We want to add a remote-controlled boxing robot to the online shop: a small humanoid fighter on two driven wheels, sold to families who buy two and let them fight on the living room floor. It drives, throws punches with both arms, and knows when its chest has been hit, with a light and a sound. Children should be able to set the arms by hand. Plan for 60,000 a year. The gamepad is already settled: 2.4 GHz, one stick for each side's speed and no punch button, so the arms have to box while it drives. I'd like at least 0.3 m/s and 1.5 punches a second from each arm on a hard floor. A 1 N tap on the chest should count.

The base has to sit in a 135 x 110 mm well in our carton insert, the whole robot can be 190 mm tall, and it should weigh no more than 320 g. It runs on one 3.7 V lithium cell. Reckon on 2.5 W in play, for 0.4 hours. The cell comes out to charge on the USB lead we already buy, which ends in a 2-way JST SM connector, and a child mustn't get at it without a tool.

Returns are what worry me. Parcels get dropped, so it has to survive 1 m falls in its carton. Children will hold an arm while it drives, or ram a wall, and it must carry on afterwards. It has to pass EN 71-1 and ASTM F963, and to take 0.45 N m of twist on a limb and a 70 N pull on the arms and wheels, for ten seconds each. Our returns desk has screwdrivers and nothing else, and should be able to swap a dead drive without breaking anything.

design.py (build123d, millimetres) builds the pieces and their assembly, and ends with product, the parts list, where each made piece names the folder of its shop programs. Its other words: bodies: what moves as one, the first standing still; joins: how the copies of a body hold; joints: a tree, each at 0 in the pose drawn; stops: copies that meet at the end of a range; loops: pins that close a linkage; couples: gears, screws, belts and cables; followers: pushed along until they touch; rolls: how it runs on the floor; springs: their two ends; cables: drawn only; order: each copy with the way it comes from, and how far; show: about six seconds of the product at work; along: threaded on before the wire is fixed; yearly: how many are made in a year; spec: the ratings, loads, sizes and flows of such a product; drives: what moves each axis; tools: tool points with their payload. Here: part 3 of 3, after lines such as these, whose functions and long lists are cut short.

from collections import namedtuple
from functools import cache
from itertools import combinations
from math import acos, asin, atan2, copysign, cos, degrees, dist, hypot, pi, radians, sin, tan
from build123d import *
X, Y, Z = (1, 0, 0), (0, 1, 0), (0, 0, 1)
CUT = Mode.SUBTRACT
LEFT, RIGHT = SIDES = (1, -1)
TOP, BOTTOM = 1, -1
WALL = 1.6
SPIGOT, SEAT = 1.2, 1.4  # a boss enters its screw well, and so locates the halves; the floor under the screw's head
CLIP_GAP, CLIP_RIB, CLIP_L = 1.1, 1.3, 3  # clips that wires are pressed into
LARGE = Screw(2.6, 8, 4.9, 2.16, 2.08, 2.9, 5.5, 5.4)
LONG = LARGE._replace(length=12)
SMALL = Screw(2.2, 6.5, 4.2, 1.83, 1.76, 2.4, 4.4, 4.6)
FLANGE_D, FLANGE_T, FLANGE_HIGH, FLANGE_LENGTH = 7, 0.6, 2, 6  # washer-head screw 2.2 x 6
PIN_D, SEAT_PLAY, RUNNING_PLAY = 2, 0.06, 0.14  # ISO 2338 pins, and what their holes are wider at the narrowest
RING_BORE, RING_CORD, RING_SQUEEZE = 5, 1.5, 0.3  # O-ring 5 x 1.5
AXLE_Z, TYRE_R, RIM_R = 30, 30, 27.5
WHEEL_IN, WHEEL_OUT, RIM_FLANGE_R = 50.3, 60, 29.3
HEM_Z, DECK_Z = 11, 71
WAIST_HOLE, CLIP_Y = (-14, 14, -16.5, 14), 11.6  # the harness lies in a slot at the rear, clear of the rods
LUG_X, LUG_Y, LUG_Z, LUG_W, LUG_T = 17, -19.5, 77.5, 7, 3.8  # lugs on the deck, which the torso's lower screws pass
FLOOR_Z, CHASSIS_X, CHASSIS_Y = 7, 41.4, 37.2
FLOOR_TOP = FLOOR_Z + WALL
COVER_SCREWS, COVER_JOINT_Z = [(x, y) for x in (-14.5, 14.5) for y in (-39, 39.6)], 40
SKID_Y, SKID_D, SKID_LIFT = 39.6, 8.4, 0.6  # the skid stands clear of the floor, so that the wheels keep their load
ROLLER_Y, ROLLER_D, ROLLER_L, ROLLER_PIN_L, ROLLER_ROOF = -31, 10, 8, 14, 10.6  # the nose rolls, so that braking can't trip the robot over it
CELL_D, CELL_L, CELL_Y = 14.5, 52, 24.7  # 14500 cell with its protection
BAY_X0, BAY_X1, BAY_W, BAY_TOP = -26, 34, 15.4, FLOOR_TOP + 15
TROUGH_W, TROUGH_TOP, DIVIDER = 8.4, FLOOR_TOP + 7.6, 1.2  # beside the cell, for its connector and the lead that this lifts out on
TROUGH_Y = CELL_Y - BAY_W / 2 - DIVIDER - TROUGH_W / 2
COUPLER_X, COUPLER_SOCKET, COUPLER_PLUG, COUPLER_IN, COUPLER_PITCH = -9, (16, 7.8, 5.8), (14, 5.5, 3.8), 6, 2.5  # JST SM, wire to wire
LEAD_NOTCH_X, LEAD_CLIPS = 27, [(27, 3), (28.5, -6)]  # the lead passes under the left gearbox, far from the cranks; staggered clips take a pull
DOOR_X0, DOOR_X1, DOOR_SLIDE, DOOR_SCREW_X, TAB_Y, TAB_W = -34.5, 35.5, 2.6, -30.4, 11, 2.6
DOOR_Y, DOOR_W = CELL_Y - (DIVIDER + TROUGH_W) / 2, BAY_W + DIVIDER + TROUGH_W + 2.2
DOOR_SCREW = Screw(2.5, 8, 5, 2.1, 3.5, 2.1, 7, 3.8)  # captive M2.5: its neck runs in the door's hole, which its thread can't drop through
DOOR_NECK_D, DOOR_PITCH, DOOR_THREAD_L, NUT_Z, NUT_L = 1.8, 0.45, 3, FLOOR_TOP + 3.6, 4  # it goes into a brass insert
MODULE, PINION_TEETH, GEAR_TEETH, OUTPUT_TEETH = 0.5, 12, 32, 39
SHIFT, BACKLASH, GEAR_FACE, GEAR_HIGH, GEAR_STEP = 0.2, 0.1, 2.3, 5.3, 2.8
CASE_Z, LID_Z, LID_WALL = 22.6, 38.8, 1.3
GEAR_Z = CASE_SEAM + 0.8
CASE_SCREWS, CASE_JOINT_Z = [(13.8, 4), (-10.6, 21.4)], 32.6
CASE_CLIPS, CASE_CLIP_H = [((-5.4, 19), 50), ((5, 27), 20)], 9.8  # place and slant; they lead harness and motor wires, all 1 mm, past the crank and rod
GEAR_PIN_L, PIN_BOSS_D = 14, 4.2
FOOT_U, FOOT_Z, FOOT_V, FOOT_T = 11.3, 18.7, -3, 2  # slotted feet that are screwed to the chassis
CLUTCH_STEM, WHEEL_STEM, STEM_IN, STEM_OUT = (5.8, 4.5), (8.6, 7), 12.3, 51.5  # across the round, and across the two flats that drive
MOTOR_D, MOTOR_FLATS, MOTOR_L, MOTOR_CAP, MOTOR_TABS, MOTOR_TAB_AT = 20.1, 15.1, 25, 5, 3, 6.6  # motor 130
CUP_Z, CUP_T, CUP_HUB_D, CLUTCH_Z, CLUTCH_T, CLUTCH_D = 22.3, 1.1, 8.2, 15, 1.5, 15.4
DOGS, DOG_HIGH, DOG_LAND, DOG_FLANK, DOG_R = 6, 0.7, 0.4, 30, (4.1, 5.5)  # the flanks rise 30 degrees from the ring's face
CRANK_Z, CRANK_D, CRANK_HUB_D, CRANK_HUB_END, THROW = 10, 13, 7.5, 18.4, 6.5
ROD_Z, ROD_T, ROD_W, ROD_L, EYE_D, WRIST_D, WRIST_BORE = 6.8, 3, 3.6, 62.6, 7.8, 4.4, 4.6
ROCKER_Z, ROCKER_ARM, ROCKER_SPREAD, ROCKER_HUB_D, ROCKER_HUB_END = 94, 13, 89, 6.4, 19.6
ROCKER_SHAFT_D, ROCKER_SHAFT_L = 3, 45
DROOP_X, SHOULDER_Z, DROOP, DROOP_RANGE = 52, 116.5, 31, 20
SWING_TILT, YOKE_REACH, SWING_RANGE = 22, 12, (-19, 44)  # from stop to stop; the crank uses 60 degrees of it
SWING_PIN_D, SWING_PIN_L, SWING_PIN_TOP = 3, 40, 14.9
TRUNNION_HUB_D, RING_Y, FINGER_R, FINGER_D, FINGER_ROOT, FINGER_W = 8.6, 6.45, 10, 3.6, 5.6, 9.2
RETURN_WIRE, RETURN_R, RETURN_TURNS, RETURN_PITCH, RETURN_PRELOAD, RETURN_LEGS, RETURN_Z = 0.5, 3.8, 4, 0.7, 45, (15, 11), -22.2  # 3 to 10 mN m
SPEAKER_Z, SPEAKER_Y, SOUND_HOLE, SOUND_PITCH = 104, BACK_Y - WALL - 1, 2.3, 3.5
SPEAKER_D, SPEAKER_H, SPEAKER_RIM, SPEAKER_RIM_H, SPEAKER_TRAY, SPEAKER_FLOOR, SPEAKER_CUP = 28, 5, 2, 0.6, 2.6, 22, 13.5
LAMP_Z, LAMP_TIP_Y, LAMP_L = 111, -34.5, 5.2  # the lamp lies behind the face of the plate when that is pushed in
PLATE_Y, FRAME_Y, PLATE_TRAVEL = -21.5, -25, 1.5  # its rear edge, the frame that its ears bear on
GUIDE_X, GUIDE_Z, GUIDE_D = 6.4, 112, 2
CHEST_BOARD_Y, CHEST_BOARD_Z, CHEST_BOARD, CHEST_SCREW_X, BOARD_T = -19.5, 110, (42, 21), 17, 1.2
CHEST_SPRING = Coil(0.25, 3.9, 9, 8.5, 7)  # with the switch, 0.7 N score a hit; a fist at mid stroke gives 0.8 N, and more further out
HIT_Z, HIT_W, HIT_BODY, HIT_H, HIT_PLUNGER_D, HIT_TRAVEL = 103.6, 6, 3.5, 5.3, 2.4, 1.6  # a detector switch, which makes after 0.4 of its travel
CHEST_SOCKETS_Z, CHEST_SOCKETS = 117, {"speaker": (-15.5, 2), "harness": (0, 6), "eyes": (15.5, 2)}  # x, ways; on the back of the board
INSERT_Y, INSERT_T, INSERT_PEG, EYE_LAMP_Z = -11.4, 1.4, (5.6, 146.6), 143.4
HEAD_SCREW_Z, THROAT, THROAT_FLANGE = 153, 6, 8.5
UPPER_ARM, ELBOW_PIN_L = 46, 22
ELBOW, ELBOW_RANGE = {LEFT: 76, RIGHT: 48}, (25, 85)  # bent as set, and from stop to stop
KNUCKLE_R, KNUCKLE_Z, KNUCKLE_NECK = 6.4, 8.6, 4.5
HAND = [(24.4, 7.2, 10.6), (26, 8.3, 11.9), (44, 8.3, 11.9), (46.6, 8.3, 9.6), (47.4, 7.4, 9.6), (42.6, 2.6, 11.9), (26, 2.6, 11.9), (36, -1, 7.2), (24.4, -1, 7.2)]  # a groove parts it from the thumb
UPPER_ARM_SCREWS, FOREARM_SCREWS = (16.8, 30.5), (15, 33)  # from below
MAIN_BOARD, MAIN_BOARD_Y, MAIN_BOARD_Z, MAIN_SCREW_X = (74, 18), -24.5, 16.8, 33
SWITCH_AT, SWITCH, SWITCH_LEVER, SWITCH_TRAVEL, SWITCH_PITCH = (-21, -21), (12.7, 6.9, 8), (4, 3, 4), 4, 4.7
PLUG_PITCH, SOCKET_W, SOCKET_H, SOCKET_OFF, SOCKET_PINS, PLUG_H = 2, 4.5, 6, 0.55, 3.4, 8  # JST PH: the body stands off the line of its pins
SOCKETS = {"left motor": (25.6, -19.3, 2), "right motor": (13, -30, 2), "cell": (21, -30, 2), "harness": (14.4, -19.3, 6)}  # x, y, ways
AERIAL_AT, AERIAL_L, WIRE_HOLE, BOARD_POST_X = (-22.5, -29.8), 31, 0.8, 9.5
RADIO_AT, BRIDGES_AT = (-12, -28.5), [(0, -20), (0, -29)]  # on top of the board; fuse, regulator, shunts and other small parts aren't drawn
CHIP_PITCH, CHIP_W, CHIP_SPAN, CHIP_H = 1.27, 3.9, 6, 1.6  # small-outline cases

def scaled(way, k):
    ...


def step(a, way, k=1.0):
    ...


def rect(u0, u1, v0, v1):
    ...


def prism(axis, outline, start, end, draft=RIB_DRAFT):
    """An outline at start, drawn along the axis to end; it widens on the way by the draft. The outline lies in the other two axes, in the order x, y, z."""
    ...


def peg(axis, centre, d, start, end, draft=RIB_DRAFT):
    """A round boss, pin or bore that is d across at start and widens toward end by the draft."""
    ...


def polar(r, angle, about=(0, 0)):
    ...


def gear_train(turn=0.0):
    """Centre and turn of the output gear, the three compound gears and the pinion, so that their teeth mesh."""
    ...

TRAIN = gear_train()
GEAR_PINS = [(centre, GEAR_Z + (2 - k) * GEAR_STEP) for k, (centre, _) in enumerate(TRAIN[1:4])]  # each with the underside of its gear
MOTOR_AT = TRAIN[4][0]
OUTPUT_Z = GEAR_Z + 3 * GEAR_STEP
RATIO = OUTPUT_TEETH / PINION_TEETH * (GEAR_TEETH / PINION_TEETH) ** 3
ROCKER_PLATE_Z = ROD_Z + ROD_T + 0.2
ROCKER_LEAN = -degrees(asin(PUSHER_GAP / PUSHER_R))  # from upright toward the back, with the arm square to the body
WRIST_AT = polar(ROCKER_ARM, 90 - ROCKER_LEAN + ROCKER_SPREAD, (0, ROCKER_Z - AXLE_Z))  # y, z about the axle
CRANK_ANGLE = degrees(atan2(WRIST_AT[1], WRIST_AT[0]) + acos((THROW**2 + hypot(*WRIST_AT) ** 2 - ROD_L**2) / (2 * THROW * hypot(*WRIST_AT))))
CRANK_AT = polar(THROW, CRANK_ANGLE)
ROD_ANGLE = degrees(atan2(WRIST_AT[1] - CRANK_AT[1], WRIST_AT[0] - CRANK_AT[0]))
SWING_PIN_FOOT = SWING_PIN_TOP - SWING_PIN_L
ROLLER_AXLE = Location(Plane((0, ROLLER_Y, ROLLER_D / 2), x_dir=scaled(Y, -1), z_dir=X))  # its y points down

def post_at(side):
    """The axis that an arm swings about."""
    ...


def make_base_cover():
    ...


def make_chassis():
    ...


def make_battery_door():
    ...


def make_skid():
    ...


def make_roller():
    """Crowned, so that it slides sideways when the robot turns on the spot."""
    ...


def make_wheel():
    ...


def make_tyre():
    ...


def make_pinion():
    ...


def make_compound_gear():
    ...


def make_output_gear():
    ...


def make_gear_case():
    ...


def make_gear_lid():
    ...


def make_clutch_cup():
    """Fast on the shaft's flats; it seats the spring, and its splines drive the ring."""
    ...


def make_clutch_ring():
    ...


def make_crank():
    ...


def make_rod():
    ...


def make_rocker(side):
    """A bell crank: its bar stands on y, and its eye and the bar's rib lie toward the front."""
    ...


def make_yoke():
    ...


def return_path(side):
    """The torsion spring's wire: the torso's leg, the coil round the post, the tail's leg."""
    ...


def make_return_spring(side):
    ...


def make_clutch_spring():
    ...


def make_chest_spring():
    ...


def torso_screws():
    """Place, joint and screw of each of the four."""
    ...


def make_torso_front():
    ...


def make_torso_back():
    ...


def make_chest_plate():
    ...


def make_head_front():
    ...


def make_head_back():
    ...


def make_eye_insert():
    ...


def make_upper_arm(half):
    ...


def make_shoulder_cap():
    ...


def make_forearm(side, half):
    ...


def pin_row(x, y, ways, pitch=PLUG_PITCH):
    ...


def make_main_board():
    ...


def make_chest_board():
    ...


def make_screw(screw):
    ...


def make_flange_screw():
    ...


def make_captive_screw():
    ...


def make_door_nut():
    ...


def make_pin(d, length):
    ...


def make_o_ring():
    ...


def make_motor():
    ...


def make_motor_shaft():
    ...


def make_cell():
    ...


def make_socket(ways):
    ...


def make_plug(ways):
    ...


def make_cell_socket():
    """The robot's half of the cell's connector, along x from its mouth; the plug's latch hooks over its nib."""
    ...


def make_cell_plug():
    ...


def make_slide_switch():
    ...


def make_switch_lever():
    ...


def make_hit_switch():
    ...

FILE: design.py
def make_hit_button():
    with BuildPart() as button:
        add(peg(Z, (0, 0), HIT_PLUNGER_D, HIT_BODY - 1.2, HIT_H, 0))
        chamfer(button.edges().group_by(Axis.Z)[-1], 0.3)
    return button.part


def make_chip(legs):
    """A small-outline chip, with so many legs on each side."""
    with BuildPart() as chip:
        Box(CHIP_PITCH * legs - 0.2, CHIP_W, CHIP_H, align=(Align.CENTER, Align.CENTER, Align.MIN))
        with Locations(*[(x, y, 0.15) for x, y in pin_row(0, 0, legs, CHIP_PITCH)]):
            Box(0.4, CHIP_SPAN, 0.3)
    return chip.part


def make_lamp(stand=0.0):
    """A 3 mm LED, on a spacer if it stands off its board."""
    with BuildPart() as lamp:
        add([peg(Z, (0, 0), 3.8, 0, stand + 1, 0), peg(Z, (0, 0), 3, stand + 1, stand + LAMP_L, 0)])
        fillet(lamp.edges().group_by(Axis.Z)[-1], 1.4)
        add([peg(Z, at, 0.5, 0, -2.6, 0) for at in pin_row(0, 0, 2, 2.54)])
    return lamp.part


def make_speaker_basket():
    rim, cone, floor, face = SPEAKER_D / 2, SPEAKER_D / 2 - SPEAKER_RIM - 0.8, SPEAKER_FLOOR / 2, -SPEAKER_RIM_H
    with BuildPart() as basket:
        with BuildSketch(Plane.XZ):
            Polygon((0, -SPEAKER_TRAY), (floor, -SPEAKER_TRAY), (cone, face), (rim, face), (rim, face - 0.5), (cone + 0.5, face - 0.5),
                    (floor + 0.4, -SPEAKER_TRAY - 0.5), (0, -SPEAKER_TRAY - 0.5), align=None)
        revolve(axis=Axis.Z)
        with PolarLocations((SPEAKER_CUP + SPEAKER_FLOOR) / 4, 6):
            Cylinder(1.1, 3 * SPEAKER_H, mode=CUT)
        add(peg(Z, (0, 0), SPEAKER_CUP, -SPEAKER_TRAY, -SPEAKER_H, 0))  # the magnet in its cup
        fillet(basket.edges().group_by(Axis.Z)[0], 0.5)
    return basket.part


def make_speaker_cone():
    edge, face, dome, low, roll = SPEAKER_D / 2 - SPEAKER_RIM - 0.02, -SPEAKER_RIM_H, 0.36 * SPEAKER_CUP, 0.6 - SPEAKER_TRAY, 2
    with BuildPart() as cone:
        with BuildSketch(Plane.XZ):
            with BuildLine():
                for up in (0, 0.25):
                    Line((edge, face + up), (edge - 0.8, face + up))
                    ThreePointArc((edge - 0.8, face + up), (edge - 0.8 - roll / 2, face + up + 0.2), (edge - 0.8 - roll, face + up))
                    Line((edge - 0.8 - roll, face + up), (dome, low + up))
                    ThreePointArc((dome, low + up), (dome / 2, low + up + 0.19 * dome), (0, low + up + 0.25 * dome))
                Line((edge, face), (edge, face + 0.25))
                Line((0, low + 0.25 * dome), (0, low + 0.25 * dome + 0.25))
            make_face()
        revolve(axis=Axis.Z)
    return cone.part


def make_speaker_gasket():
    with BuildPart() as gasket:
        add(peg(Z, (0, 0), SPEAKER_D, 0, -SPEAKER_RIM_H, 0))
        add(peg(Z, (0, 0), SPEAKER_D - 2 * SPEAKER_RIM, 0, -SPEAKER_RIM_H, 0), mode=CUT)
    return gasket.part


def make_speaker_terminals():
    y, under = -(SPEAKER_FLOOR + SPEAKER_CUP) / 4, -SPEAKER_TRAY - 0.5
    with BuildPart() as terminals:
        add(prism(Z, rect(-2.56, 2.56, y - 1.82, y + 1.82), under, under - 0.6, 0))
        add([peg(Z, (s * 1.35, y), 2.16, under - 0.6, under - 0.8, 0) for s in SIDES])
    return terminals.part


# ---------------------------------------------------------------- where the pieces stand


def axle(side):
    """The plane of a gearbox: z runs outward along the axle, y upward."""
    return Location(Plane((0, 0, AXLE_Z), x_dir=(0, side, 0), z_dir=(side, 0, 0)))


def on_axle(side, at, z):
    return [side * z, side * at[0], AXLE_Z + at[1]]


def crank_turn(side):
    return CRANK_ANGLE if side == LEFT else 180 - CRANK_ANGLE


def shaft_at(side):
    return axle(side) * Rot(0, 0, crank_turn(side))

def gear_at(side, k, z):
    centre, turn = gear_train(crank_turn(side))[k]
    return axle(side) * Pos(*centre, z) * Rot(0, 0, turn)


def rod_at(side):
    return axle(side) * Pos(side * CRANK_AT[0], CRANK_AT[1]) * Rot(0, 0, 90 + side * (ROD_ANGLE - 90))


def rocker_at(side):
    return axle(side) * Pos(0, ROCKER_Z - AXLE_Z) * Rot(0, 0, -side * ROCKER_LEAN)


def yoke_at(side):
    return post_at(side) * Rot(0, 0, 90 - 90 * side)


def arm_at(side):
    return yoke_at(side) * Pos(YOKE_REACH, 0, 0) * Rot(0, DROOP - SWING_TILT, 0)


def forearm_at(side):
    return arm_at(side) * Pos(UPPER_ARM, 0, 0) * Rot(0, 0, -side * ELBOW[side])


def facing(point, way):
    """At the point, with z along the way: a screw's head lies on that side."""
    return Location(Plane(point, x_dir=Y if way[0] else X, z_dir=way))


def point(place, *local):
    return list((place * Pos(*local)).position)


def heading(place, *local):
    return list(Vector(point(place, *local)) - place.position)


DOWN, AHEAD = scaled(Z, -1), scaled(Y, -1)
BOARD_TOP, CELL_END = MAIN_BOARD_Z + BOARD_T, BAY_X1 - CELL_L - 0.25
CHEST_BOARD_AT = facing((0, CHEST_BOARD_Y + BOARD_T, CHEST_BOARD_Z), AHEAD)
SWITCH_PLACE = facing((*SWITCH_AT, MAIN_BOARD_Z), DOWN)
HIT_PLACE = facing((0, CHEST_BOARD_Y, HIT_Z), AHEAD)
SPEAKER_PLACE = facing((0, SPEAKER_Y, SPEAKER_Z), Y) * Rot(0, 0, -90)
ON_BOARDS = [(Pos(x, y, BOARD_TOP), ways) for x, y, ways in SOCKETS.values()] + [(facing((x, CHEST_BOARD_Y + BOARD_T, CHEST_SOCKETS_Z), Y), ways) for x, ways in CHEST_SOCKETS.values()]
TWO_WAY = [place for place, ways in ON_BOARDS if ways == 2]
COUPLER_Z = FLOOR_TOP + COUPLER_SOCKET[2] / 2
SIX_WAY = [place for place, ways in ON_BOARDS if ways == 6]

if __name__ == "__main__":
    large, long, small, flanged = make_screw(LARGE), make_screw(LONG), make_screw(SMALL), make_flange_screw()
    wheel, tyre, case, lid = make_wheel(), make_tyre(), make_gear_case(), make_gear_lid()
    motor, motor_shaft, pinion, gear, output = make_motor(), make_motor_shaft(), make_pinion(), make_compound_gear(), make_output_gear()
    cup, clutch_spring, ring, crank, rod, yoke = make_clutch_cup(), make_clutch_spring(), make_clutch_ring(), make_crank(), make_rod(), make_yoke()
    arm_top, arm_bottom, cap, o_ring, chest_spring = make_upper_arm(TOP), make_upper_arm(BOTTOM), make_shoulder_cap(), make_o_ring(), make_chest_spring()
    gear_pin, swing_pin, elbow_pin = make_pin(PIN_D, GEAR_PIN_L), make_pin(SWING_PIN_D, SWING_PIN_L), make_pin(PIN_D, ELBOW_PIN_L)
    socket, plug, harness_socket, harness_plug = make_socket(2), make_plug(2), make_socket(6), make_plug(6)
    head_seat, bridge = -SPIGOT - SEAT, make_chip(4)
    assembly = Compound(children=[
        Location() * make_chassis(),  # Chassis-1
        Location() * make_base_cover(),  # Base cover-1
        *[facing((x, y, COVER_JOINT_Z - SEAT), DOWN) * large for x, y in COVER_SCREWS],  # Cover screw
        Pos(0, SKID_Y, SKID_LIFT) * make_skid(),  # Skid-1
        Pos(0, SKID_Y, FLOOR_TOP) * small,  # Skid screw-1
        ROLLER_AXLE * make_roller(),  # Roller-1
        ROLLER_AXLE * Pos(0, 0, -ROLLER_PIN_L / 2) * make_pin(PIN_D, ROLLER_PIN_L),  # Roller pin-1
        Pos(0, DOOR_Y, 0) * make_battery_door(),  # Battery door-1
        facing((DOOR_SCREW_X, DOOR_Y, FLOOR_Z), DOWN) * make_captive_screw(),  # Door screw-1
        facing((DOOR_SCREW_X, DOOR_Y, NUT_Z), DOWN) * make_door_nut(),  # Door insert-1
        Pos(COUPLER_X, TROUGH_Y, COUPLER_Z) * make_cell_socket(),  # Cell socket-1
        Pos(COUPLER_X, TROUGH_Y, COUPLER_Z) * make_cell_plug(),  # Cell plug-1
        facing((CELL_END, CELL_Y, FLOOR_TOP + CELL_D / 2), X) * make_cell(),  # Cell-1
        Pos(0, MAIN_BOARD_Y, MAIN_BOARD_Z) * make_main_board(),  # Main board-1
        *[Pos(s * MAIN_SCREW_X, MAIN_BOARD_Y, BOARD_TOP) * small for s in SIDES],  # Main board screw
        SWITCH_PLACE * make_slide_switch(),  # Power switch-1
        SWITCH_PLACE * make_switch_lever(),  # Power switch lever-1
        Pos(*RADIO_AT, BOARD_TOP) * make_chip(8),  # Radio controller-1
        *[Pos(*at, BOARD_TOP) * bridge for at in BRIDGES_AT],  # Motor bridge
        *[place * socket for place in TWO_WAY],  # Socket
        *[place * plug for place in TWO_WAY],  # Plug
        *[place * harness_socket for place in SIX_WAY],  # Harness socket
        *[place * harness_plug for place in SIX_WAY],  # Harness plug
        *[axle(s) * case for s in SIDES],  # Gear case
        *[axle(s) * lid for s in SIDES],  # Gear lid
        *[axle(s) * Pos(*at, CASE_JOINT_Z + SEAT) * small for s in SIDES for at in CASE_SCREWS],  # Lid screw
        *[Pos(s * FOOT_Z, u, AXLE_Z + FOOT_V + FOOT_T) * large for s in SIDES for u in (-FOOT_U, FOOT_U)],  # Foot screw
        *[axle(s) * Pos(*MOTOR_AT, CASE_Z) * Rot(0, 0, 90) * motor for s in SIDES],  # Motor
        *[axle(s) * Pos(*MOTOR_AT, CASE_Z) * motor_shaft for s in SIDES],  # Motor shaft
        *[gear_at(s, 4, GEAR_Z - 0.3) * pinion for s in SIDES],  # Pinion
        *[axle(s) * Pos(*at, CASE_Z + 1.05) * gear_pin for s in SIDES for at, _ in GEAR_PINS],  # Gear pin
        *[gear_at(s, 3, GEAR_PINS[2][1]) * gear for s in SIDES],  # First gear
        *[gear_at(s, 2, GEAR_PINS[1][1]) * gear for s in SIDES],  # Second gear
        *[gear_at(s, 1, GEAR_PINS[0][1]) * gear for s in SIDES],  # Third gear
        *[shaft_at(s) * output for s in SIDES],  # Output gear
        *[shaft_at(s) * wheel for s in SIDES],  # Wheel
        *[axle(s) * tyre for s in SIDES],  # Tyre
        *[axle(s) * Pos(0, 0, STEM_OUT + WALL) * flanged for s in SIDES],  # Wheel screw
        *[shaft_at(s) * cup for s in SIDES],  # Clutch cup
        *[axle(s) * Pos(0, 0, CLUTCH_Z + CLUTCH_T) * clutch_spring for s in SIDES],  # Clutch spring
        *[shaft_at(s) * ring for s in SIDES],  # Clutch ring
        *[shaft_at(s) * crank for s in SIDES],  # Crank
        *[axle(s) * facing((0, 0, STEM_IN), DOWN) * flanged for s in SIDES],  # Clutch screw
        *[shaft_at(s) * facing((THROW, 0, ROD_Z - 0.2), DOWN) * flanged for s in SIDES],  # Crank screw
        *[rod_at(s) * rod for s in SIDES],  # Rod
        *[rod_at(s) * Pos(ROD_L, 0, ROCKER_PLATE_Z + ROD_T + 0.2) * flanged for s in SIDES],  # Wrist screw
        rocker_at(LEFT) * make_rocker(LEFT),  # Left rocker-1
        rocker_at(RIGHT) * make_rocker(RIGHT),  # Right rocker-1
        facing((-ROCKER_SHAFT_L / 2, 0, ROCKER_Z), X) * make_pin(ROCKER_SHAFT_D, ROCKER_SHAFT_L),  # Rocker shaft-1
        Location() * make_torso_front(),  # Torso front-1
        Location() * make_torso_back(),  # Torso back-1
        facing((0, LUG_Y + LUG_T / 2, LUG_Z), Y) * long,  # Belly screw-1
        *[facing((x, joint + SEAT, z), Y) * long for (x, z), joint, screw in torso_screws() if screw is LONG],  # Waist screw
        *[facing((x, joint + SEAT, z), Y) * large for (x, z), joint, screw in torso_screws() if screw is LARGE],  # Torso screw
        SPEAKER_PLACE * make_speaker_basket(),  # Speaker basket-1
        SPEAKER_PLACE * make_speaker_cone(),  # Speaker cone-1
        SPEAKER_PLACE * make_speaker_gasket(),  # Speaker gasket-1
        SPEAKER_PLACE * make_speaker_terminals(),  # Speaker terminals-1
        Location() * make_chest_plate(),  # Chest plate-1
        *[facing((s * GUIDE_X, CHEST_BOARD_Y, GUIDE_Z), AHEAD) * chest_spring for s in SIDES],  # Chest spring
        CHEST_BOARD_AT * make_chest_board(),  # Chest board-1
        *[facing((s * CHEST_SCREW_X, CHEST_BOARD_Y + BOARD_T, CHEST_BOARD_Z), Y) * small for s in SIDES],  # Chest board screw
        HIT_PLACE * make_hit_switch(),  # Hit switch-1
        HIT_PLACE * make_hit_button(),  # Hit switch button-1
        facing((0, CHEST_BOARD_Y, LAMP_Z), AHEAD) * make_lamp(CHEST_BOARD_Y - LAMP_TIP_Y - LAMP_L),  # Hit lamp-1
        Location() * make_head_front(),  # Head front-1
        Location() * make_head_back(),  # Head back-1
        facing((0, SPIGOT + SEAT, HEAD_SCREW_Z), Y) * small,  # Head screw-1
        Location() * make_eye_insert(),  # Eye insert-1
        facing((0, INSERT_Y + INSERT_T + 1, EYE_LAMP_Z), AHEAD) * make_lamp(),  # Eye lamp-1
        *[yoke_at(s) * yoke for s in SIDES],  # Yoke
        *[post_at(s) * Pos(0, 0, SWING_PIN_FOOT) * swing_pin for s in SIDES],  # Shoulder pin
        post_at(LEFT) * Pos(0, 0, RETURN_Z) * make_return_spring(LEFT),  # Left return spring-1
        post_at(RIGHT) * Pos(0, 0, RETURN_Z) * make_return_spring(RIGHT),  # Right return spring-1
        *[arm_at(s) * facing((0, k * RING_Y, 0), Y) * o_ring for s in SIDES for k in SIDES],  # Shoulder ring
        *[arm_at(s) * arm_top for s in SIDES],  # Upper arm top
        *[arm_at(s) * arm_bottom for s in SIDES],  # Upper arm bottom
        *[arm_at(s) * cap for s in SIDES],  # Shoulder cap
        *[arm_at(s) * facing((x, 0, head_seat), DOWN) * small for s in SIDES for x in UPPER_ARM_SCREWS],  # Upper arm screw
        *[forearm_at(s) * Pos(0, 0, -ELBOW_PIN_L / 2) * elbow_pin for s in SIDES],  # Elbow pin
        *[forearm_at(s) * Pos(0, 0, KNUCKLE_Z + (RING_CORD - RING_SQUEEZE) / 2) * o_ring for s in SIDES],  # Elbow ring
        forearm_at(LEFT) * make_forearm(LEFT, TOP),  # Left forearm top-1
        forearm_at(LEFT) * make_forearm(LEFT, BOTTOM),  # Left forearm bottom-1
        forearm_at(RIGHT) * make_forearm(RIGHT, TOP),  # Right forearm top-1
        forearm_at(RIGHT) * make_forearm(RIGHT, BOTTOM),  # Right forearm bottom-1
        *[forearm_at(s) * facing((x, 0, head_seat), DOWN) * small for s in SIDES for x in FOREARM_SCREWS],  # Forearm screw
    ])


# ---------------------------------------------------------------- the product

BLACK, WHITE, POM, NYLON, GLASS_NYLON = "#1b1a1c plastic", "white plastic", "acetal (POM)", "PA6", "PA6-GF30"


def made(folder, material="ABS", finish=BLACK, **more):
    return {"folder": folder, "material": material, "finish": finish, **more}


def bought(name, material, finish, grams, **more):
    return {"bought": name, "material": material, "finish": finish, "grams": grams, **more}


def tapping(screw):
    return {"bought": f"TAPPING {screw.d}x{screw.length}"}


def put(way, travel, *copies):
    return {"put": list(copies), "from": list(way), "travel": travel}


def hinge(name, on, moves, at, axis, **more):
    return {"name": name, "type": "hinge", "on": on, "moves": moves, "at": list(at), "axis": list(axis), **more}


def leads(colours, *stations, d=1.0):
    """Wires that run side by side on the frame. A station is their middle, their direction, and the step from one to the next."""
    unit = lambda way: list(scaled(way, 1 / hypot(*way)))
    return [{"d": d, "finish": f"{colour} rubber", "through": [["frame", list(step(at, apart, k - (len(colours) - 1) / 2)), unit(way)] for at, way, apart in stations]}
            for k, colour in enumerate(colours)]


def plug_top(name, shift=0.0):
    x, y, _ = SOCKETS[name]
    return x + shift * PLUG_PITCH, y, BOARD_TOP + PLUG_H


def chest_plug_top(name):
    return CHEST_SOCKETS[name][0], CHEST_BOARD_Y + BOARD_T + PLUG_H, CHEST_SOCKETS_Z


FLANGE_SCREW = bought("washer-head tapping screw 2.2 x 6", "steel", "zinc steel", 0.4, threads=[{"male": True, "d": SMALL.d, "pitch": -0.99, "from": [0, 0, 0], "to": [0, 0, -FLANGE_LENGTH]}])
MOTOR = "small brushed DC motor 130, 6 V, 12500 rpm, knurled shaft"  # on 3.7 V, behind bridge and shunt: 7700 rpm, and 2.1 mN m at 0.59 A when stalled
SPEAKER = "small loudspeaker 28 x 5, 32 ohm, 0.25 W"
POWER_SWITCH, HIT_SWITCH = "slide switch SPDT, 12.7 x 6.9, 4 mm travel, lever 4", "plunger detector switch 6 x 6, surface mount, 0.3 N, makes at 0.4 mm, 1.6 mm travel"
COUPLER = "JST SM wire-to-wire connector, 2-way, 3 A, with latch"
O_RING = {"bought": f"ORING {RING_BORE}x{RING_CORD}"}
MOTOR_RPM, MOTOR_RATED, MOTOR_STALL, GEARING_EFFICIENCY = 7700, 0.0007, 0.0021, 0.66
ABUSE_TORQUE, ABUSE_PULL = 0.45, 70

bodies, joins, joints, stops, loops, couples, followers, springs, drives = {"frame": ["Chassis-1"]}, [], [], [], [], [], [], [], []
gearboxes, arms, wheels, rockers, loads = [], [], [], [], []
for s, n, side in ((LEFT, 1, "left"), (RIGHT, 2, "right")):
    Side, out, inward, up, post = side.title(), scaled(X, s), scaled(X, -s), heading(arm_at(s), *Z), heading(post_at(s), *Z)
    one = lambda *names: [f"{name}-{n}" for name in names]
    some = lambda name, count=2: [f"{name}-{count * (n - 1) + k + 1}" for k in range(count)]
    rocker, spring, fore_top, fore_bottom = (f"{Side} {name}-1" for name in ("rocker", "return spring", "forearm top", "forearm bottom"))
    bodies |= {
        f"{side} wheel": one("Output gear", "Wheel", "Tyre", "Wheel screw", "Clutch cup", "Clutch spring", "Clutch screw"),
        f"{side} clutch ring": one("Clutch ring"),
        f"{side} crank": one("Crank", "Crank screw"),
        f"{side} third gear": one("Third gear"),
        f"{side} second gear": one("Second gear"),
        f"{side} first gear": one("First gear"),
        f"{side} rotor": one("Motor shaft", "Pinion"),
        f"{side} rod": one("Rod", "Wrist screw"),
        f"{side} rocker": [rocker],
        f"{side} yoke": one("Yoke") + some("Shoulder ring"),
        f"{side} upper arm": one("Upper arm top", "Upper arm bottom", "Shoulder cap") + some("Upper arm screw"),
        f"{side} forearm": [fore_top, fore_bottom] + one("Elbow pin", "Elbow ring") + some("Forearm screw"),
    }
    joins += [[*one("Pinion", "Motor shaft"), "press"], [*one("Tyre", "Wheel"), "press"], [*one("Shoulder cap", "Upper arm top"), "glue"]]  # the tyre is stretched into its groove
    joins.append([*one("Shoulder pin"), "Torso front-1", "snap"])

    # Motor, three compound gears, wheel
    joints.append(hinge(f"{side} wheel", "frame", f"{side} wheel", on_axle(s, (0, 0), OUTPUT_Z), X))
    driver, copy, teeth = f"{side} wheel", "Output gear", OUTPUT_TEETH
    for (centre, _), name, piece in zip(TRAIN[1:], ("third gear", "second gear", "first gear", "rotor"), ("Third gear", "Second gear", "First gear", "Pinion")):
        joints.append(hinge(f"{side} {name}", "frame", f"{side} {name}", on_axle(s, centre, CASE_Z if name == "rotor" else OUTPUT_Z - GEAR_STEP), X))
        couples.append({"follows": f"{side} {name}", "drive": driver, "ratio": -teeth / PINION_TEETH, "between": one(piece, copy)})
        driver, copy, teeth = f"{side} {name}", piece, GEAR_TEETH
    drives.append({"joint": f"{side} wheel", "by": one("Motor", "Motor shaft"), "rated": round(MOTOR_RATED * RATIO * GEARING_EFFICIENCY, 3),
                   "peak": round(MOTOR_STALL * RATIO * GEARING_EFFICIENCY, 3), "speed": round(6 * MOTOR_RPM / RATIO)})

    # Crank, rod, rocker, and the three joints of the arm
    joints += [
        hinge(f"{side} clutch", f"{side} wheel", f"{side} crank", on_axle(s, (0, 0), CLUTCH_Z), X, holds_by=one("Clutch ring", "Crank")),  # it slips when the arm is blocked
        {"name": f"{side} clutch ring", "type": "slide", "on": f"{side} wheel", "moves": f"{side} clutch ring", "at": on_axle(s, (0, 0), CLUTCH_Z), "axis": list(out), "range": [0, DOG_HIGH]},
        hinge(f"{side} crank pin", f"{side} crank", f"{side} rod", (s * (ROD_Z + ROD_T / 2), CRANK_AT[0], AXLE_Z + CRANK_AT[1]), X),
        hinge(f"{side} rocker", "frame", f"{side} rocker", (s * ROCKER_PLATE_Z, 0, ROCKER_Z), X),
        hinge(f"{side} shoulder swing", "frame", f"{side} yoke", point(post_at(s), 0, 0, 0), scaled(post, -s), range=list(SWING_RANGE)),
        hinge(f"{side} shoulder droop", f"{side} yoke", f"{side} upper arm", (s * DROOP_X, 0, SHOULDER_Z), scaled(Y, s), range=[-DROOP_RANGE, DROOP_RANGE], holds_by=[some("Shoulder ring")[0], *one("Upper arm top")]),
        hinge(f"{side} elbow", f"{side} upper arm", f"{side} forearm", point(forearm_at(s), 0, 0, 0), scaled(up, -s), range=[end - ELBOW[s] for end in ELBOW_RANGE], holds_by=one("Elbow ring", "Upper arm top")),
    ]
    loops.append({"between": [f"{side} rod", f"{side} rocker"], "at": [s * (ROCKER_PLATE_Z + ROD_T / 2), WRIST_AT[0], AXLE_Z + WRIST_AT[1]], "axis": list(X)})
    followers.append({"joint": f"{side} shoulder swing", "between": [*one("Yoke"), rocker], "toward": -1})
    followers.append({"joint": f"{side} clutch ring", "between": one("Clutch ring", "Crank"), "toward": -1})
    springs.append({"copy": f"Clutch spring-{n}", "from": [f"{side} wheel", on_axle(s, (0, 0), CUP_Z - CUP_T)], "to": [f"{side} clutch ring", on_axle(s, (0, 0), CLUTCH_Z + CLUTCH_T)]})
    wire, coil = return_path(s), post_at(s) * Pos(0, 0, RETURN_Z)
    springs.append({"copy": spring, "from": ["frame", point(coil, *wire[0] @ 0)], "to": [f"{side} yoke", point(coil, *wire[2] @ 1)]})
    springs.append({"copy": f"Chest spring-{n}", "from": ["frame", [s * GUIDE_X, CHEST_BOARD_Y, GUIDE_Z]], "to": ["chest plate", [s * GUIDE_X, CHEST_BOARD_Y - CHEST_SPRING.fitted, GUIDE_Z]]})
    stops += [{"joint": f"{side} shoulder swing", "at": end, "between": [*one("Yoke"), half]} for end, half in zip(SWING_RANGE, ("Torso back-1", "Torso front-1"))]
    stops += [{"joint": f"{side} shoulder droop", "at": end, "between": one("Yoke", half)} for end, half in ((-DROOP_RANGE, "Upper arm bottom"), (DROOP_RANGE, "Upper arm top"))]
    stops += [{"joint": f"{side} elbow", "at": end - ELBOW[s], "between": [fore_bottom, *one("Upper arm bottom")]} for end in ELBOW_RANGE]
    loads += [{"joint": f"{side} {name}", "newton_metres": ABUSE_TORQUE} for name in ("shoulder swing", "shoulder droop", "elbow")]
    loads.append({"on": one("Upper arm top")[0], "newtons": ABUSE_PULL, "way": heading(arm_at(s), *X), "at": point(forearm_at(s), 0, 0, 0)})

    gearboxes += [{"group": f"{side} gearbox", "steps": [
        {"put": one("Gear case")}, put(inward, 30, *one("Motor", "Motor shaft")), put(out, 12, *one("Pinion")), put(out, 16, *some("Gear pin", 3)),
        *[put(out, 30, copy) for copy in one("First gear", "Second gear", "Third gear", "Output gear", "Gear lid")], put(out, 14, *some("Lid screw")),
        *[put(inward, 14, copy) for copy in one("Clutch cup", "Clutch spring", "Clutch ring", "Crank", "Clutch screw", "Rod", "Crank screw")]]},
        put(Z, 70, f"@{side} gearbox"), put(Z, 40, *some("Foot screw"))]
    wheels += [{"group": f"{side} wheel", "steps": [{"put": one("Wheel")}, put(inward, 12, *one("Tyre"))]}, put(out, 20, f"@{side} wheel"), put(out, 16, *one("Wheel screw"))]
    rockers += [put(out, 15, rocker), put(out, 30, *one("Wrist screw"))]
    ring_front, ring_back = some("Shoulder ring")[::-s]
    arms += [{"group": f"{side} arm", "steps": [
        {"put": one("Yoke")}, put(AHEAD, 8, ring_front), put(Y, 8, ring_back), put(up, 30, *one("Upper arm top")), put(scaled(up, -1), 40, *one("Upper arm bottom")),
        put(scaled(up, -1), 14, *some("Upper arm screw")), put(up, 8, *one("Shoulder cap")), put(up, 25, *one("Elbow pin")), put(up, 6, *one("Elbow ring")),
        put(up, 20, fore_top), put(scaled(up, -1), 20, fore_bottom), put(scaled(up, -1), 18, *some("Forearm screw")), put(scaled(post, -1), 12, spring), put(post, 45, *one("Shoulder pin"))]},
        put(Y, 90, f"@{side} arm")]

bodies |= {"chest plate": ["Chest plate-1"], "hit button": ["Hit switch button-1"], "switch lever": ["Power switch lever-1"], "roller": ["Roller-1"]}
joints += [
    {"name": "chest plate", "type": "slide", "on": "frame", "moves": "chest plate", "at": [0, FRAME_Y, GUIDE_Z], "axis": list(Y), "range": [0, PLATE_TRAVEL]},
    {"name": "hit button", "type": "slide", "on": "frame", "moves": "hit button", "at": [0, CHEST_BOARD_Y - HIT_H, HIT_Z], "axis": list(Y), "range": [0, HIT_TRAVEL]},
    hinge("roller", "frame", "roller", point(ROLLER_AXLE, 0, 0, 0), X),
    {"name": "power switch", "type": "slide", "on": "frame", "moves": "switch lever", "at": [*SWITCH_AT, FLOOR_TOP], "axis": list(X), "range": [0, SWITCH_TRAVEL]},
]
loads += [{"on": "Upper arm top-1", "newtons": ABUSE_PULL, "way": heading(arm_at(LEFT), *DOWN), "at": point(forearm_at(LEFT), 0, 0, 0)},
          {"on": "Wheel-1", "newtons": ABUSE_PULL, "way": list(X), "at": on_axle(LEFT, (0, -RIM_R), WHEEL_IN)}]  # across an arm, and at a wheel's rim
followers.append({"joint": "hit button", "between": ["Hit switch button-1", "Chest plate-1"], "toward": -1})
stops += [{"joint": "chest plate", "at": 0, "between": ["Chest plate-1", "Torso front-1"]}, {"joint": "chest plate", "at": PLATE_TRAVEL, "between": ["Chest plate-1", "Chest board-1"]}]
joins += [[part, "Main board-1", "solder"] for part in ("Power switch-1", "Radio controller-1", "Motor bridge-1", "Motor bridge-2", "Socket-1", "Socket-2", "Socket-3", "Harness socket-1")]
joins += [[part, "Chest board-1", "solder"] for part in ("Hit switch-1", "Hit lamp-1", "Socket-4", "Socket-5", "Harness socket-2")]
joins += [[f"Plug-{k + 1}", f"Socket-{k + 1}", "press"] for k in range(len(TWO_WAY))]  # a plug is held by its contacts and a detent, and is pulled by hand
joins += [[f"Harness plug-{k + 1}", f"Harness socket-{k + 1}", "press"] for k in range(len(SIX_WAY))]  # likewise
joins += [["Rocker shaft-1", "Torso front-1", "snap"], ["Roller pin-1", "Chassis-1", "snap"], ["Cell plug-1", "Cell socket-1", "snap"], ["Door insert-1", "Chassis-1", "press"]]
joins += [["Speaker gasket-1", "Torso back-1", "glue"], ["Eye insert-1", "Head front-1", "glue"], ["Eye lamp-1", "Eye insert-1", "glue"]]

# Supply: the 14500 cell, 3.7 V, with its own protection, through its latched connector (3 A), a plug on the board, a 1.5 A resettable fuse and the slide switch
#   to VBAT; 1.3 A with both motors stalled. Cell and connector lift out of the bay, and the cell is charged on the USB lead that comes with the toy.
#   The switch is the stop: it cuts the drives. The controller also stops them when the signal is lost or the robot is knocked out.
# VBAT, 3.7 V: each motor (0.15 A running, 0.35 A pushing with its tyre slipping, 0.59 A stalled) by its own MOSFET bridge (3.8 A),
#   a 0.22 ohm shunt by which the controller cuts that motor after a second above 0.45 A,
#   a 2-way plug (2 A) and a pair of 26 AWG wires (2 A); the speaker (80 mA) by a transistor and ways 5 and 6 of the harness.
# 3.3 V, 250 mA regulator: the radio controller, and by ways 1 to 4 of the harness the chest board: ground, hit switch,
#   hit lamp (8 mA) and eye lamp (10 mA). Eye lamp and speaker plug into the back of the chest board. The arms carry no wires.
POWER, PITCH_X, FLAT_X = ("black", "red"), (PLUG_PITCH, 0, 0), (1.05, 0, 0)
TAB_X, STACKED = MOTOR_L + MOTOR_TABS - CASE_Z, (0, 0, 1.1)
MOTOR_Y, MOTOR_Z = MOTOR_AT[0], AXLE_Z + MOTOR_AT[1]
COUPLER_ENDS, COUPLER_APART = (COUPLER_X + COUPLER_IN - COUPLER_PLUG[0], COUPLER_X + COUPLER_SOCKET[0]), (0, COUPLER_PITCH, 0)


def case_clips(x, apart):
    """Stations in the left gear case's clips, from the front to the rear."""
    return [((x, u, AXLE_Z + v), (0, *polar(1, slant)), apart) for (u, v), slant in CASE_CLIPS]


cables = [
    # The cell's own leads, to its plug
    *leads(POWER, ((CELL_END, CELL_Y - 2, COUPLER_Z + 2), (-1, -0.1, 0), (0, -0.6, 1)), ((BAY_X0 + 1.6, CELL_Y - 7.5, COUPLER_Z + 1), AHEAD, (-0.5, 0, 1.1)),
           ((COUPLER_ENDS[0], TROUGH_Y, COUPLER_Z), X, scaled(COUPLER_APART, -1))),
    # From its socket along the trough, through the clips under the left gearbox, to the board
    *leads(POWER, ((COUPLER_ENDS[1], TROUGH_Y, COUPLER_Z), X, scaled(COUPLER_APART, -1)), ((16, TROUGH_Y + 1.5, COUPLER_Z + 0.5), (1, 0.5, 0), (0.3, -0.8, 1)), ((23, CELL_Y - 9, COUPLER_Z + 0.5), X, STACKED),
           ((LEAD_NOTCH_X, TROUGH_Y - TROUGH_W / 2, COUPLER_Z + 0.5), AHEAD, STACKED), *[((x, y + k * CLIP_L / 2, COUPLER_Z), AHEAD, STACKED) for x, y in LEAD_CLIPS for k in (1, -1)],
           ((30.5, -14.5, 19.5), (0, -1, 1.1), (1.2, 0.4, 0.5)), ((29.5, -23, 29), (-0.4, -1, 0.7), (1, -0.5, 0)), ((25.5, -28.6, 31.6), (-1, -0.7, 0), (0.7, -0.5, -0.7)), (plug_top("cell"), DOWN, PITCH_X)),
    # Motors
    *leads(["white"], (plug_top("right motor", -0.5), Z, X), ((TAB_X, -MOTOR_Y, MOTOR_Z - MOTOR_TAB_AT), (-1, 0.6, 0.4), X)),
    *leads(["blue"], (plug_top("right motor", 0.5), Z, X), ((12.5, -25, 41), (-0.3, 0.25, 1), X), ((TAB_X, -MOTOR_Y, MOTOR_Z + MOTOR_TAB_AT), (-1, 0, 0.4), X)),
    *[wire for s, colour in zip(SIDES, ("white", "blue")) for wire in leads(
        [colour], (plug_top("left motor", -s / 2), Z, X), ((CASE_Z - 1.3 - s * 0.55, -15.4, 37), (-0.1, 0.6, 1), X), *case_clips(CASE_Z - 1.3 - s * 0.55, X),
        ((16 - s * 0.5, MOTOR_Y - 2 - s * 0.5, 58), (-1, 0.5, 0), X), ((-4.8 - s * 0.8, MOTOR_Y, 57.6 - s * 0.8), scaled(X, -1), X), ((-11 + s * 1.8, MOTOR_Y, 51 + s * 2.2), DOWN, X),
        ((-TAB_X, MOTOR_Y, MOTOR_Z + s * MOTOR_TAB_AT), (1, 0, -0.2), X))],
    # The harness, through the same clips and its slot at the rear of the waist to the chest board
    *leads(("black", "yellow", "orange", "green", "grey", "white"), (plug_top("harness"), Z, PITCH_X), ((16.8, -15.4, 37), (0.1, 0.6, 1), FLAT_X), *case_clips(CASE_Z - 5.55, FLAT_X),
           ((9, 15, 60), (-1, 0.2, 0.15), (0, 1.05, 0)), ((0.6, 13, 64.6), (-0.5, -0.3, 1), (0.9, 0.45, 0.35)),
           ((0, CLIP_Y, DECK_Z - WALL / 2), Z, FLAT_X), ((0, 10, 100), (0, -0.15, 1), FLAT_X), (chest_plug_top("harness"), AHEAD, PITCH_X)),
    # The speaker, with a loop that lets the back be lifted off
    *leads(("grey", "white"), (point(SPEAKER_PLACE, 0, -(SPEAKER_FLOOR + SPEAKER_CUP) / 4, -SPEAKER_TRAY - 1.3), (0, -1, -0.6), (0, 0, -2.7)), ((-7.5, 10.5, 93), DOWN, (0, 1.1, 0)),
           ((-12, 11, 86.5), scaled(X, -1), (0, 1.1, 0)), ((-16.5, 11.5, 93), Z, (0, 1.1, 0)), ((-16, 10, 108), (0, -0.3, 1), (1.1, 0, 0)), (chest_plug_top("speaker"), AHEAD, PITCH_X), d=0.8),
    # Through the neck to the eye lamp
    *leads(("black", "blue"), (chest_plug_top("eyes"), Y, PITCH_X), ((9, -2, 118.6), (-1, 0.3, 0.15), (0.3, 1.1, 0)), ((0, 0, 127), Z, (0.8, 0.8, 0)),
           ((0, -0.5, 137), Z, (1.6, 0, 0)), ((0, INSERT_Y + INSERT_T + 3.6, EYE_LAMP_Z), AHEAD, (2.54, 0, 0)), d=0.8),
    # The aerial, a quarter wave long, lies under the board and away from the motors
    *leads(["white"], ((*AERIAL_AT, MAIN_BOARD_Z), DOWN, X), ((AERIAL_AT[0] + 4, AERIAL_AT[1], MAIN_BOARD_Z - 3.4), X, X), ((AERIAL_AT[0] + AERIAL_L - 2.3, AERIAL_AT[1], MAIN_BOARD_Z - 3.4), X, X), d=0.8),
]

CLUTCHED = {"left clutch": 0, "right clutch": 0}

product = {
    "name": "Remote-controlled boxing robot",
    "yearly": 60000,
    "pieces": {
        "Chassis": made("chassis"),
        "Base cover": made("base_cover"),
        "Battery door": made("battery_door"),
        "Skid": made("skid", POM),
        "Roller": made("roller", POM),
        "Wheel": made("wheel"),
        "Tyre": made("tyre", "TPE", "black rubber"),
        "Gear case": made("gear_case", finish="light grey plastic"),
        "Gear lid": made("gear_lid", finish="light grey plastic"),
        "Pinion": made("pinion", POM, WHITE),
        "First gear": made("compound_gear", POM, WHITE),
        "Second gear": made("compound_gear", POM, WHITE),
        "Third gear": made("compound_gear", POM, WHITE),
        "Output gear": made("output_gear", POM, WHITE),
        "Clutch cup": made("clutch_cup", POM, WHITE),
        "Clutch spring": made("clutch_spring", "spring steel", "steel"),
        "Clutch ring": made("clutch_ring", NYLON, WHITE),
        "Crank": made("crank", POM, WHITE),
        "Rod": made("rod", GLASS_NYLON, WHITE),
        "Left rocker": made("left_rocker", POM, WHITE),
        "Right rocker": made("right_rocker", POM, WHITE),
        "Yoke": made("yoke", GLASS_NYLON),
        "Left return spring": made("left_return_spring", "spring steel", "steel", flexible=True),
        "Right return spring": made("right_return_spring", "spring steel", "steel", flexible=True),
        "Torso front": made("torso_front"),
        "Torso back": made("torso_back"),
        "Chest plate": made("chest_plate", finish="#c4bdb8 paint"),
        "Chest spring": made("chest_spring", "spring steel", "steel"),
        "Head front": made("head_front"),
        "Head back": made("head_back"),
        "Eye insert": made("eye_insert", "PC", "#1b7fd0 plastic"),
        "Upper arm top": made("upper_arm_top"),
        "Upper arm bottom": made("upper_arm_bottom"),
        "Shoulder cap": made("shoulder_cap", finish="#55524f plastic"),
        "Left forearm top": made("left_forearm_top"),
        "Left forearm bottom": made("left_forearm_bottom"),
        "Right forearm top": made("right_forearm_top"),
        "Right forearm bottom": made("right_forearm_bottom"),
        "Main board": made("main_board", "FR4", "green"),
        "Chest board": made("chest_board", "FR4", "green"),
        "Motor": bought(MOTOR, "steel", "zinc steel", 16.6),
        "Motor shaft": bought(MOTOR, "steel", "steel", 0.27),
        "Cell": bought("lithium-ion cell 14500, 3.7 V, 800 mAh, with protection board, thermistor and leads", "nickel steel can with filling", "blue plastic", 21),
        "Speaker basket": bought(SPEAKER, "zinc steel", "zinc steel", 5.2),
        "Speaker cone": bought(SPEAKER, "paper or polyester film", "black", 0.16, flexible=True),
        "Speaker gasket": bought(SPEAKER, "grey board", "grey", 0.08),
        "Speaker terminals": bought(SPEAKER, "epoxy board with solder pads", "green", 0.03),
        "Power switch": bought(POWER_SWITCH, "zinc steel", "zinc steel", 1.5),
        "Power switch lever": bought(POWER_SWITCH, "pom", "black plastic", 0.1),
        "Radio controller": bought("2.4 GHz radio controller, SO-16 case", "epoxy", "black plastic", 0.15),
        "Motor bridge": bought("MOSFET bridge for one brushed motor, 3.8 A, SO-8 case", "epoxy", "black plastic", 0.08),
        "Hit switch": bought(HIT_SWITCH, "pa6", "black plastic", 0.25),
        "Hit switch button": bought(HIT_SWITCH, "pom", "grey plastic", 0.03),
        "Hit lamp": bought("LED 3 mm, red, clear lens, 2 V 10 mA, on a spacer", "epoxy", "clear", 0.3),

        "Eye lamp": bought("LED 3 mm, blue, 3 V 10 mA", "epoxy", "clear", 0.15),
        "Socket": bought("JST PH board socket, 2-way, 2 A", "pa6", WHITE, 0.15),
        "Plug": bought("JST PH plug, 2-way, 2 A", "pa6", WHITE, 0.12),
        "Cell socket": bought(COUPLER, "pa6", "black plastic", 0.7),
        "Cell plug": bought(COUPLER, "pa6", "black plastic", 0.4),
        "Harness socket": bought("JST PH board socket, 6-way, 2 A", "pa6", WHITE, 0.4),
        "Harness plug": bought("JST PH plug, 6-way, 2 A", "pa6", WHITE, 0.3),
        "Gear pin": {"bought": f"ISO2338 {PIN_D}x{GEAR_PIN_L}"},
        "Roller pin": {"bought": f"ISO2338 {PIN_D}x{ROLLER_PIN_L}"},
        "Shoulder pin": {"bought": f"ISO2338 {SWING_PIN_D}x{SWING_PIN_L}"},
        "Elbow pin": {"bought": f"ISO2338 {PIN_D}x{ELBOW_PIN_L}"},
        "Rocker shaft": {"bought": f"ISO2338 {ROCKER_SHAFT_D}x{ROCKER_SHAFT_L}"},
        "Shoulder ring": O_RING,
        "Elbow ring": O_RING,
        "Door screw": bought("captive pan head screw M2.5 x 8, necked shank", "steel", "zinc steel", 0.45,
                             threads=[{"male": True, "d": DOOR_SCREW.d, "pitch": DOOR_PITCH, "from": [0, 0, DOOR_THREAD_L - DOOR_SCREW.length], "to": [0, 0, -DOOR_SCREW.length]}]),
        "Door insert": {"bought": f"INSERT M{DOOR_SCREW.d}x{NUT_L}"},
        **{f"{name} screw": tapping(LONG) for name in ("Belly", "Waist")},
        **{f"{name} screw": tapping(LARGE) for name in ("Cover", "Foot", "Torso")},
        **{f"{name} screw": tapping(SMALL) for name in ("Skid", "Main board", "Lid", "Chest board", "Head", "Upper arm", "Forearm")},
        **{f"{name} screw": FLANGE_SCREW for name in ("Wheel", "Clutch", "Crank", "Wrist")},
    },
    "bodies": bodies,
    "joins": joins,
    "joints": joints,
    "stops": stops,
    "loops": loops,
    "couples": couples,
    "followers": followers,
    "springs": springs,
    "drives": drives,
    "rolls": {"along": list(AHEAD), "wheels": [["left wheel", "Tyre-1"], ["right wheel", "Tyre-2"], ["roller", "Roller-1"]]},
    "tools": [{"on": f"{name} forearm top-1", "at": point(forearm_at(s), HAND[4][0], s * HAND[4][1], 0), "payload_kg": 0} for s, name in ((LEFT, "Left"), (RIGHT, "Right"))],
    "cables": cables,
    "order": [
        {"put": ["Chassis-1"]}, put(DOWN, 15, "Door insert-1"), put(DOWN, 10, "Skid-1"), put(Z, 30, "Skid screw-1"),
        {"group": "roller", "steps": [{"put": ["Roller-1"]}, put(X, ROLLER_PIN_L, "Roller pin-1")]}, put(DOWN, 12, "@roller"),
        {"group": "main board", "steps": [{"put": ["Main board-1"]}, put(DOWN, 8, "Power switch-1", "Power switch lever-1"), put(Z, 8, "Radio controller-1", "Motor bridge-1", "Motor bridge-2", "Socket-1", "Socket-2", "Socket-3", "Harness socket-1")]},
        put(Z, 40, "@main board"), put(Z, 25, "Main board screw-1", "Main board screw-2"),
        *gearboxes,
        put(Z, 8, "Plug-1", "Plug-2", "Plug-3", "Harness plug-1"),
        put(Z, 100, "Base cover-1"), put(DOWN, 45, *[f"Cover screw-{k}" for k in (1, 2, 3, 4)]),  # upside down, so that rods and harness hang through the waist
        *wheels, *rockers, put(X, ROCKER_SHAFT_L + 5, "Rocker shaft-1"),
        {"group": "chest board", "steps": [{"put": ["Chest board-1"]}, put(AHEAD, 8, "Hit switch-1", "Hit switch button-1"), put(AHEAD, 8, "Hit lamp-1"),
                                           put(Y, 8, "Socket-4", "Socket-5", "Harness socket-2")]},
        {"group": "torso front", "steps": [{"put": ["Torso front-1"]}, put(Y, 45, "Chest plate-1"), put(Y, 30, "Chest spring-1", "Chest spring-2"), put(Y, 40, "@chest board"),
                                           put(Y, 30, "Chest board screw-1", "Chest board screw-2")]},
        put(AHEAD, 60, "@torso front"), put(Y, 50, "Belly screw-1"), *arms,  # from here on the robot lies on its face, and the torso's front is a tray
        {"group": "head", "steps": [{"put": ["Head front-1"]}, put(Y, 22, "Eye insert-1"), put(Y, 18, "Eye lamp-1"), put(Y, 20, "Head back-1"), put(Y, 24, "Head screw-1")]},
        put(Y, 45, "@head"), put(Y, 8, "Plug-4", "Plug-5", "Harness plug-2"),
        {"group": "torso back", "steps": [{"put": ["Torso back-1"]}, put(AHEAD, 40, "Speaker basket-1", "Speaker cone-1", "Speaker gasket-1", "Speaker terminals-1")]},
        put(Y, 70, "@torso back"), put(Y, 55, "Waist screw-1", "Waist screw-2", "Torso screw-1", "Torso screw-2"),
        {"group": "connector", "steps": [{"put": ["Cell socket-1"]}, put(scaled(X, -1), COUPLER_IN + 2, "Cell plug-1")]},  # joined in the hand, outside the bay
        put(DOWN, 15, "@connector"), put(DOWN, 22, "Cell-1"), {"put": ["Battery door-1"], "path": [[-DOOR_SLIDE, 0, 0], [0, 0, -10]]}, put(DOWN, 12, "Door screw-1"),  # screwed through the door
    ],
    "show": [
        {"move": {"left shoulder droop": -10, "right shoulder droop": -10, "right elbow": 28, "power switch": SWITCH_TRAVEL}, "seconds": 0.8},
        {"light": True, "seconds": 0.2},
        {"move": {"roll": 380, **CLUTCHED}, "seconds": 2.2, "steady": True},
        {"move": {"left elbow": -46, "right elbow": -18}, "seconds": 0.5},
        {"move": {"chest plate": PLATE_TRAVEL}, "seconds": 0.2},
        {"move": {"chest plate": 0}, "seconds": 0.2},
        {"move": {"roll": 0, **CLUTCHED}, "seconds": 2.2, "steady": True},
        {"move": {"left shoulder droop": 0, "right shoulder droop": 0, "left elbow": 0, "right elbow": 0, "power switch": 0}, "seconds": 0.6},
    ],
    "spec": {"grams": 320, "volts": 3.7, "watts": 2.5, "run_hours": 0.4, "loads": loads},
}
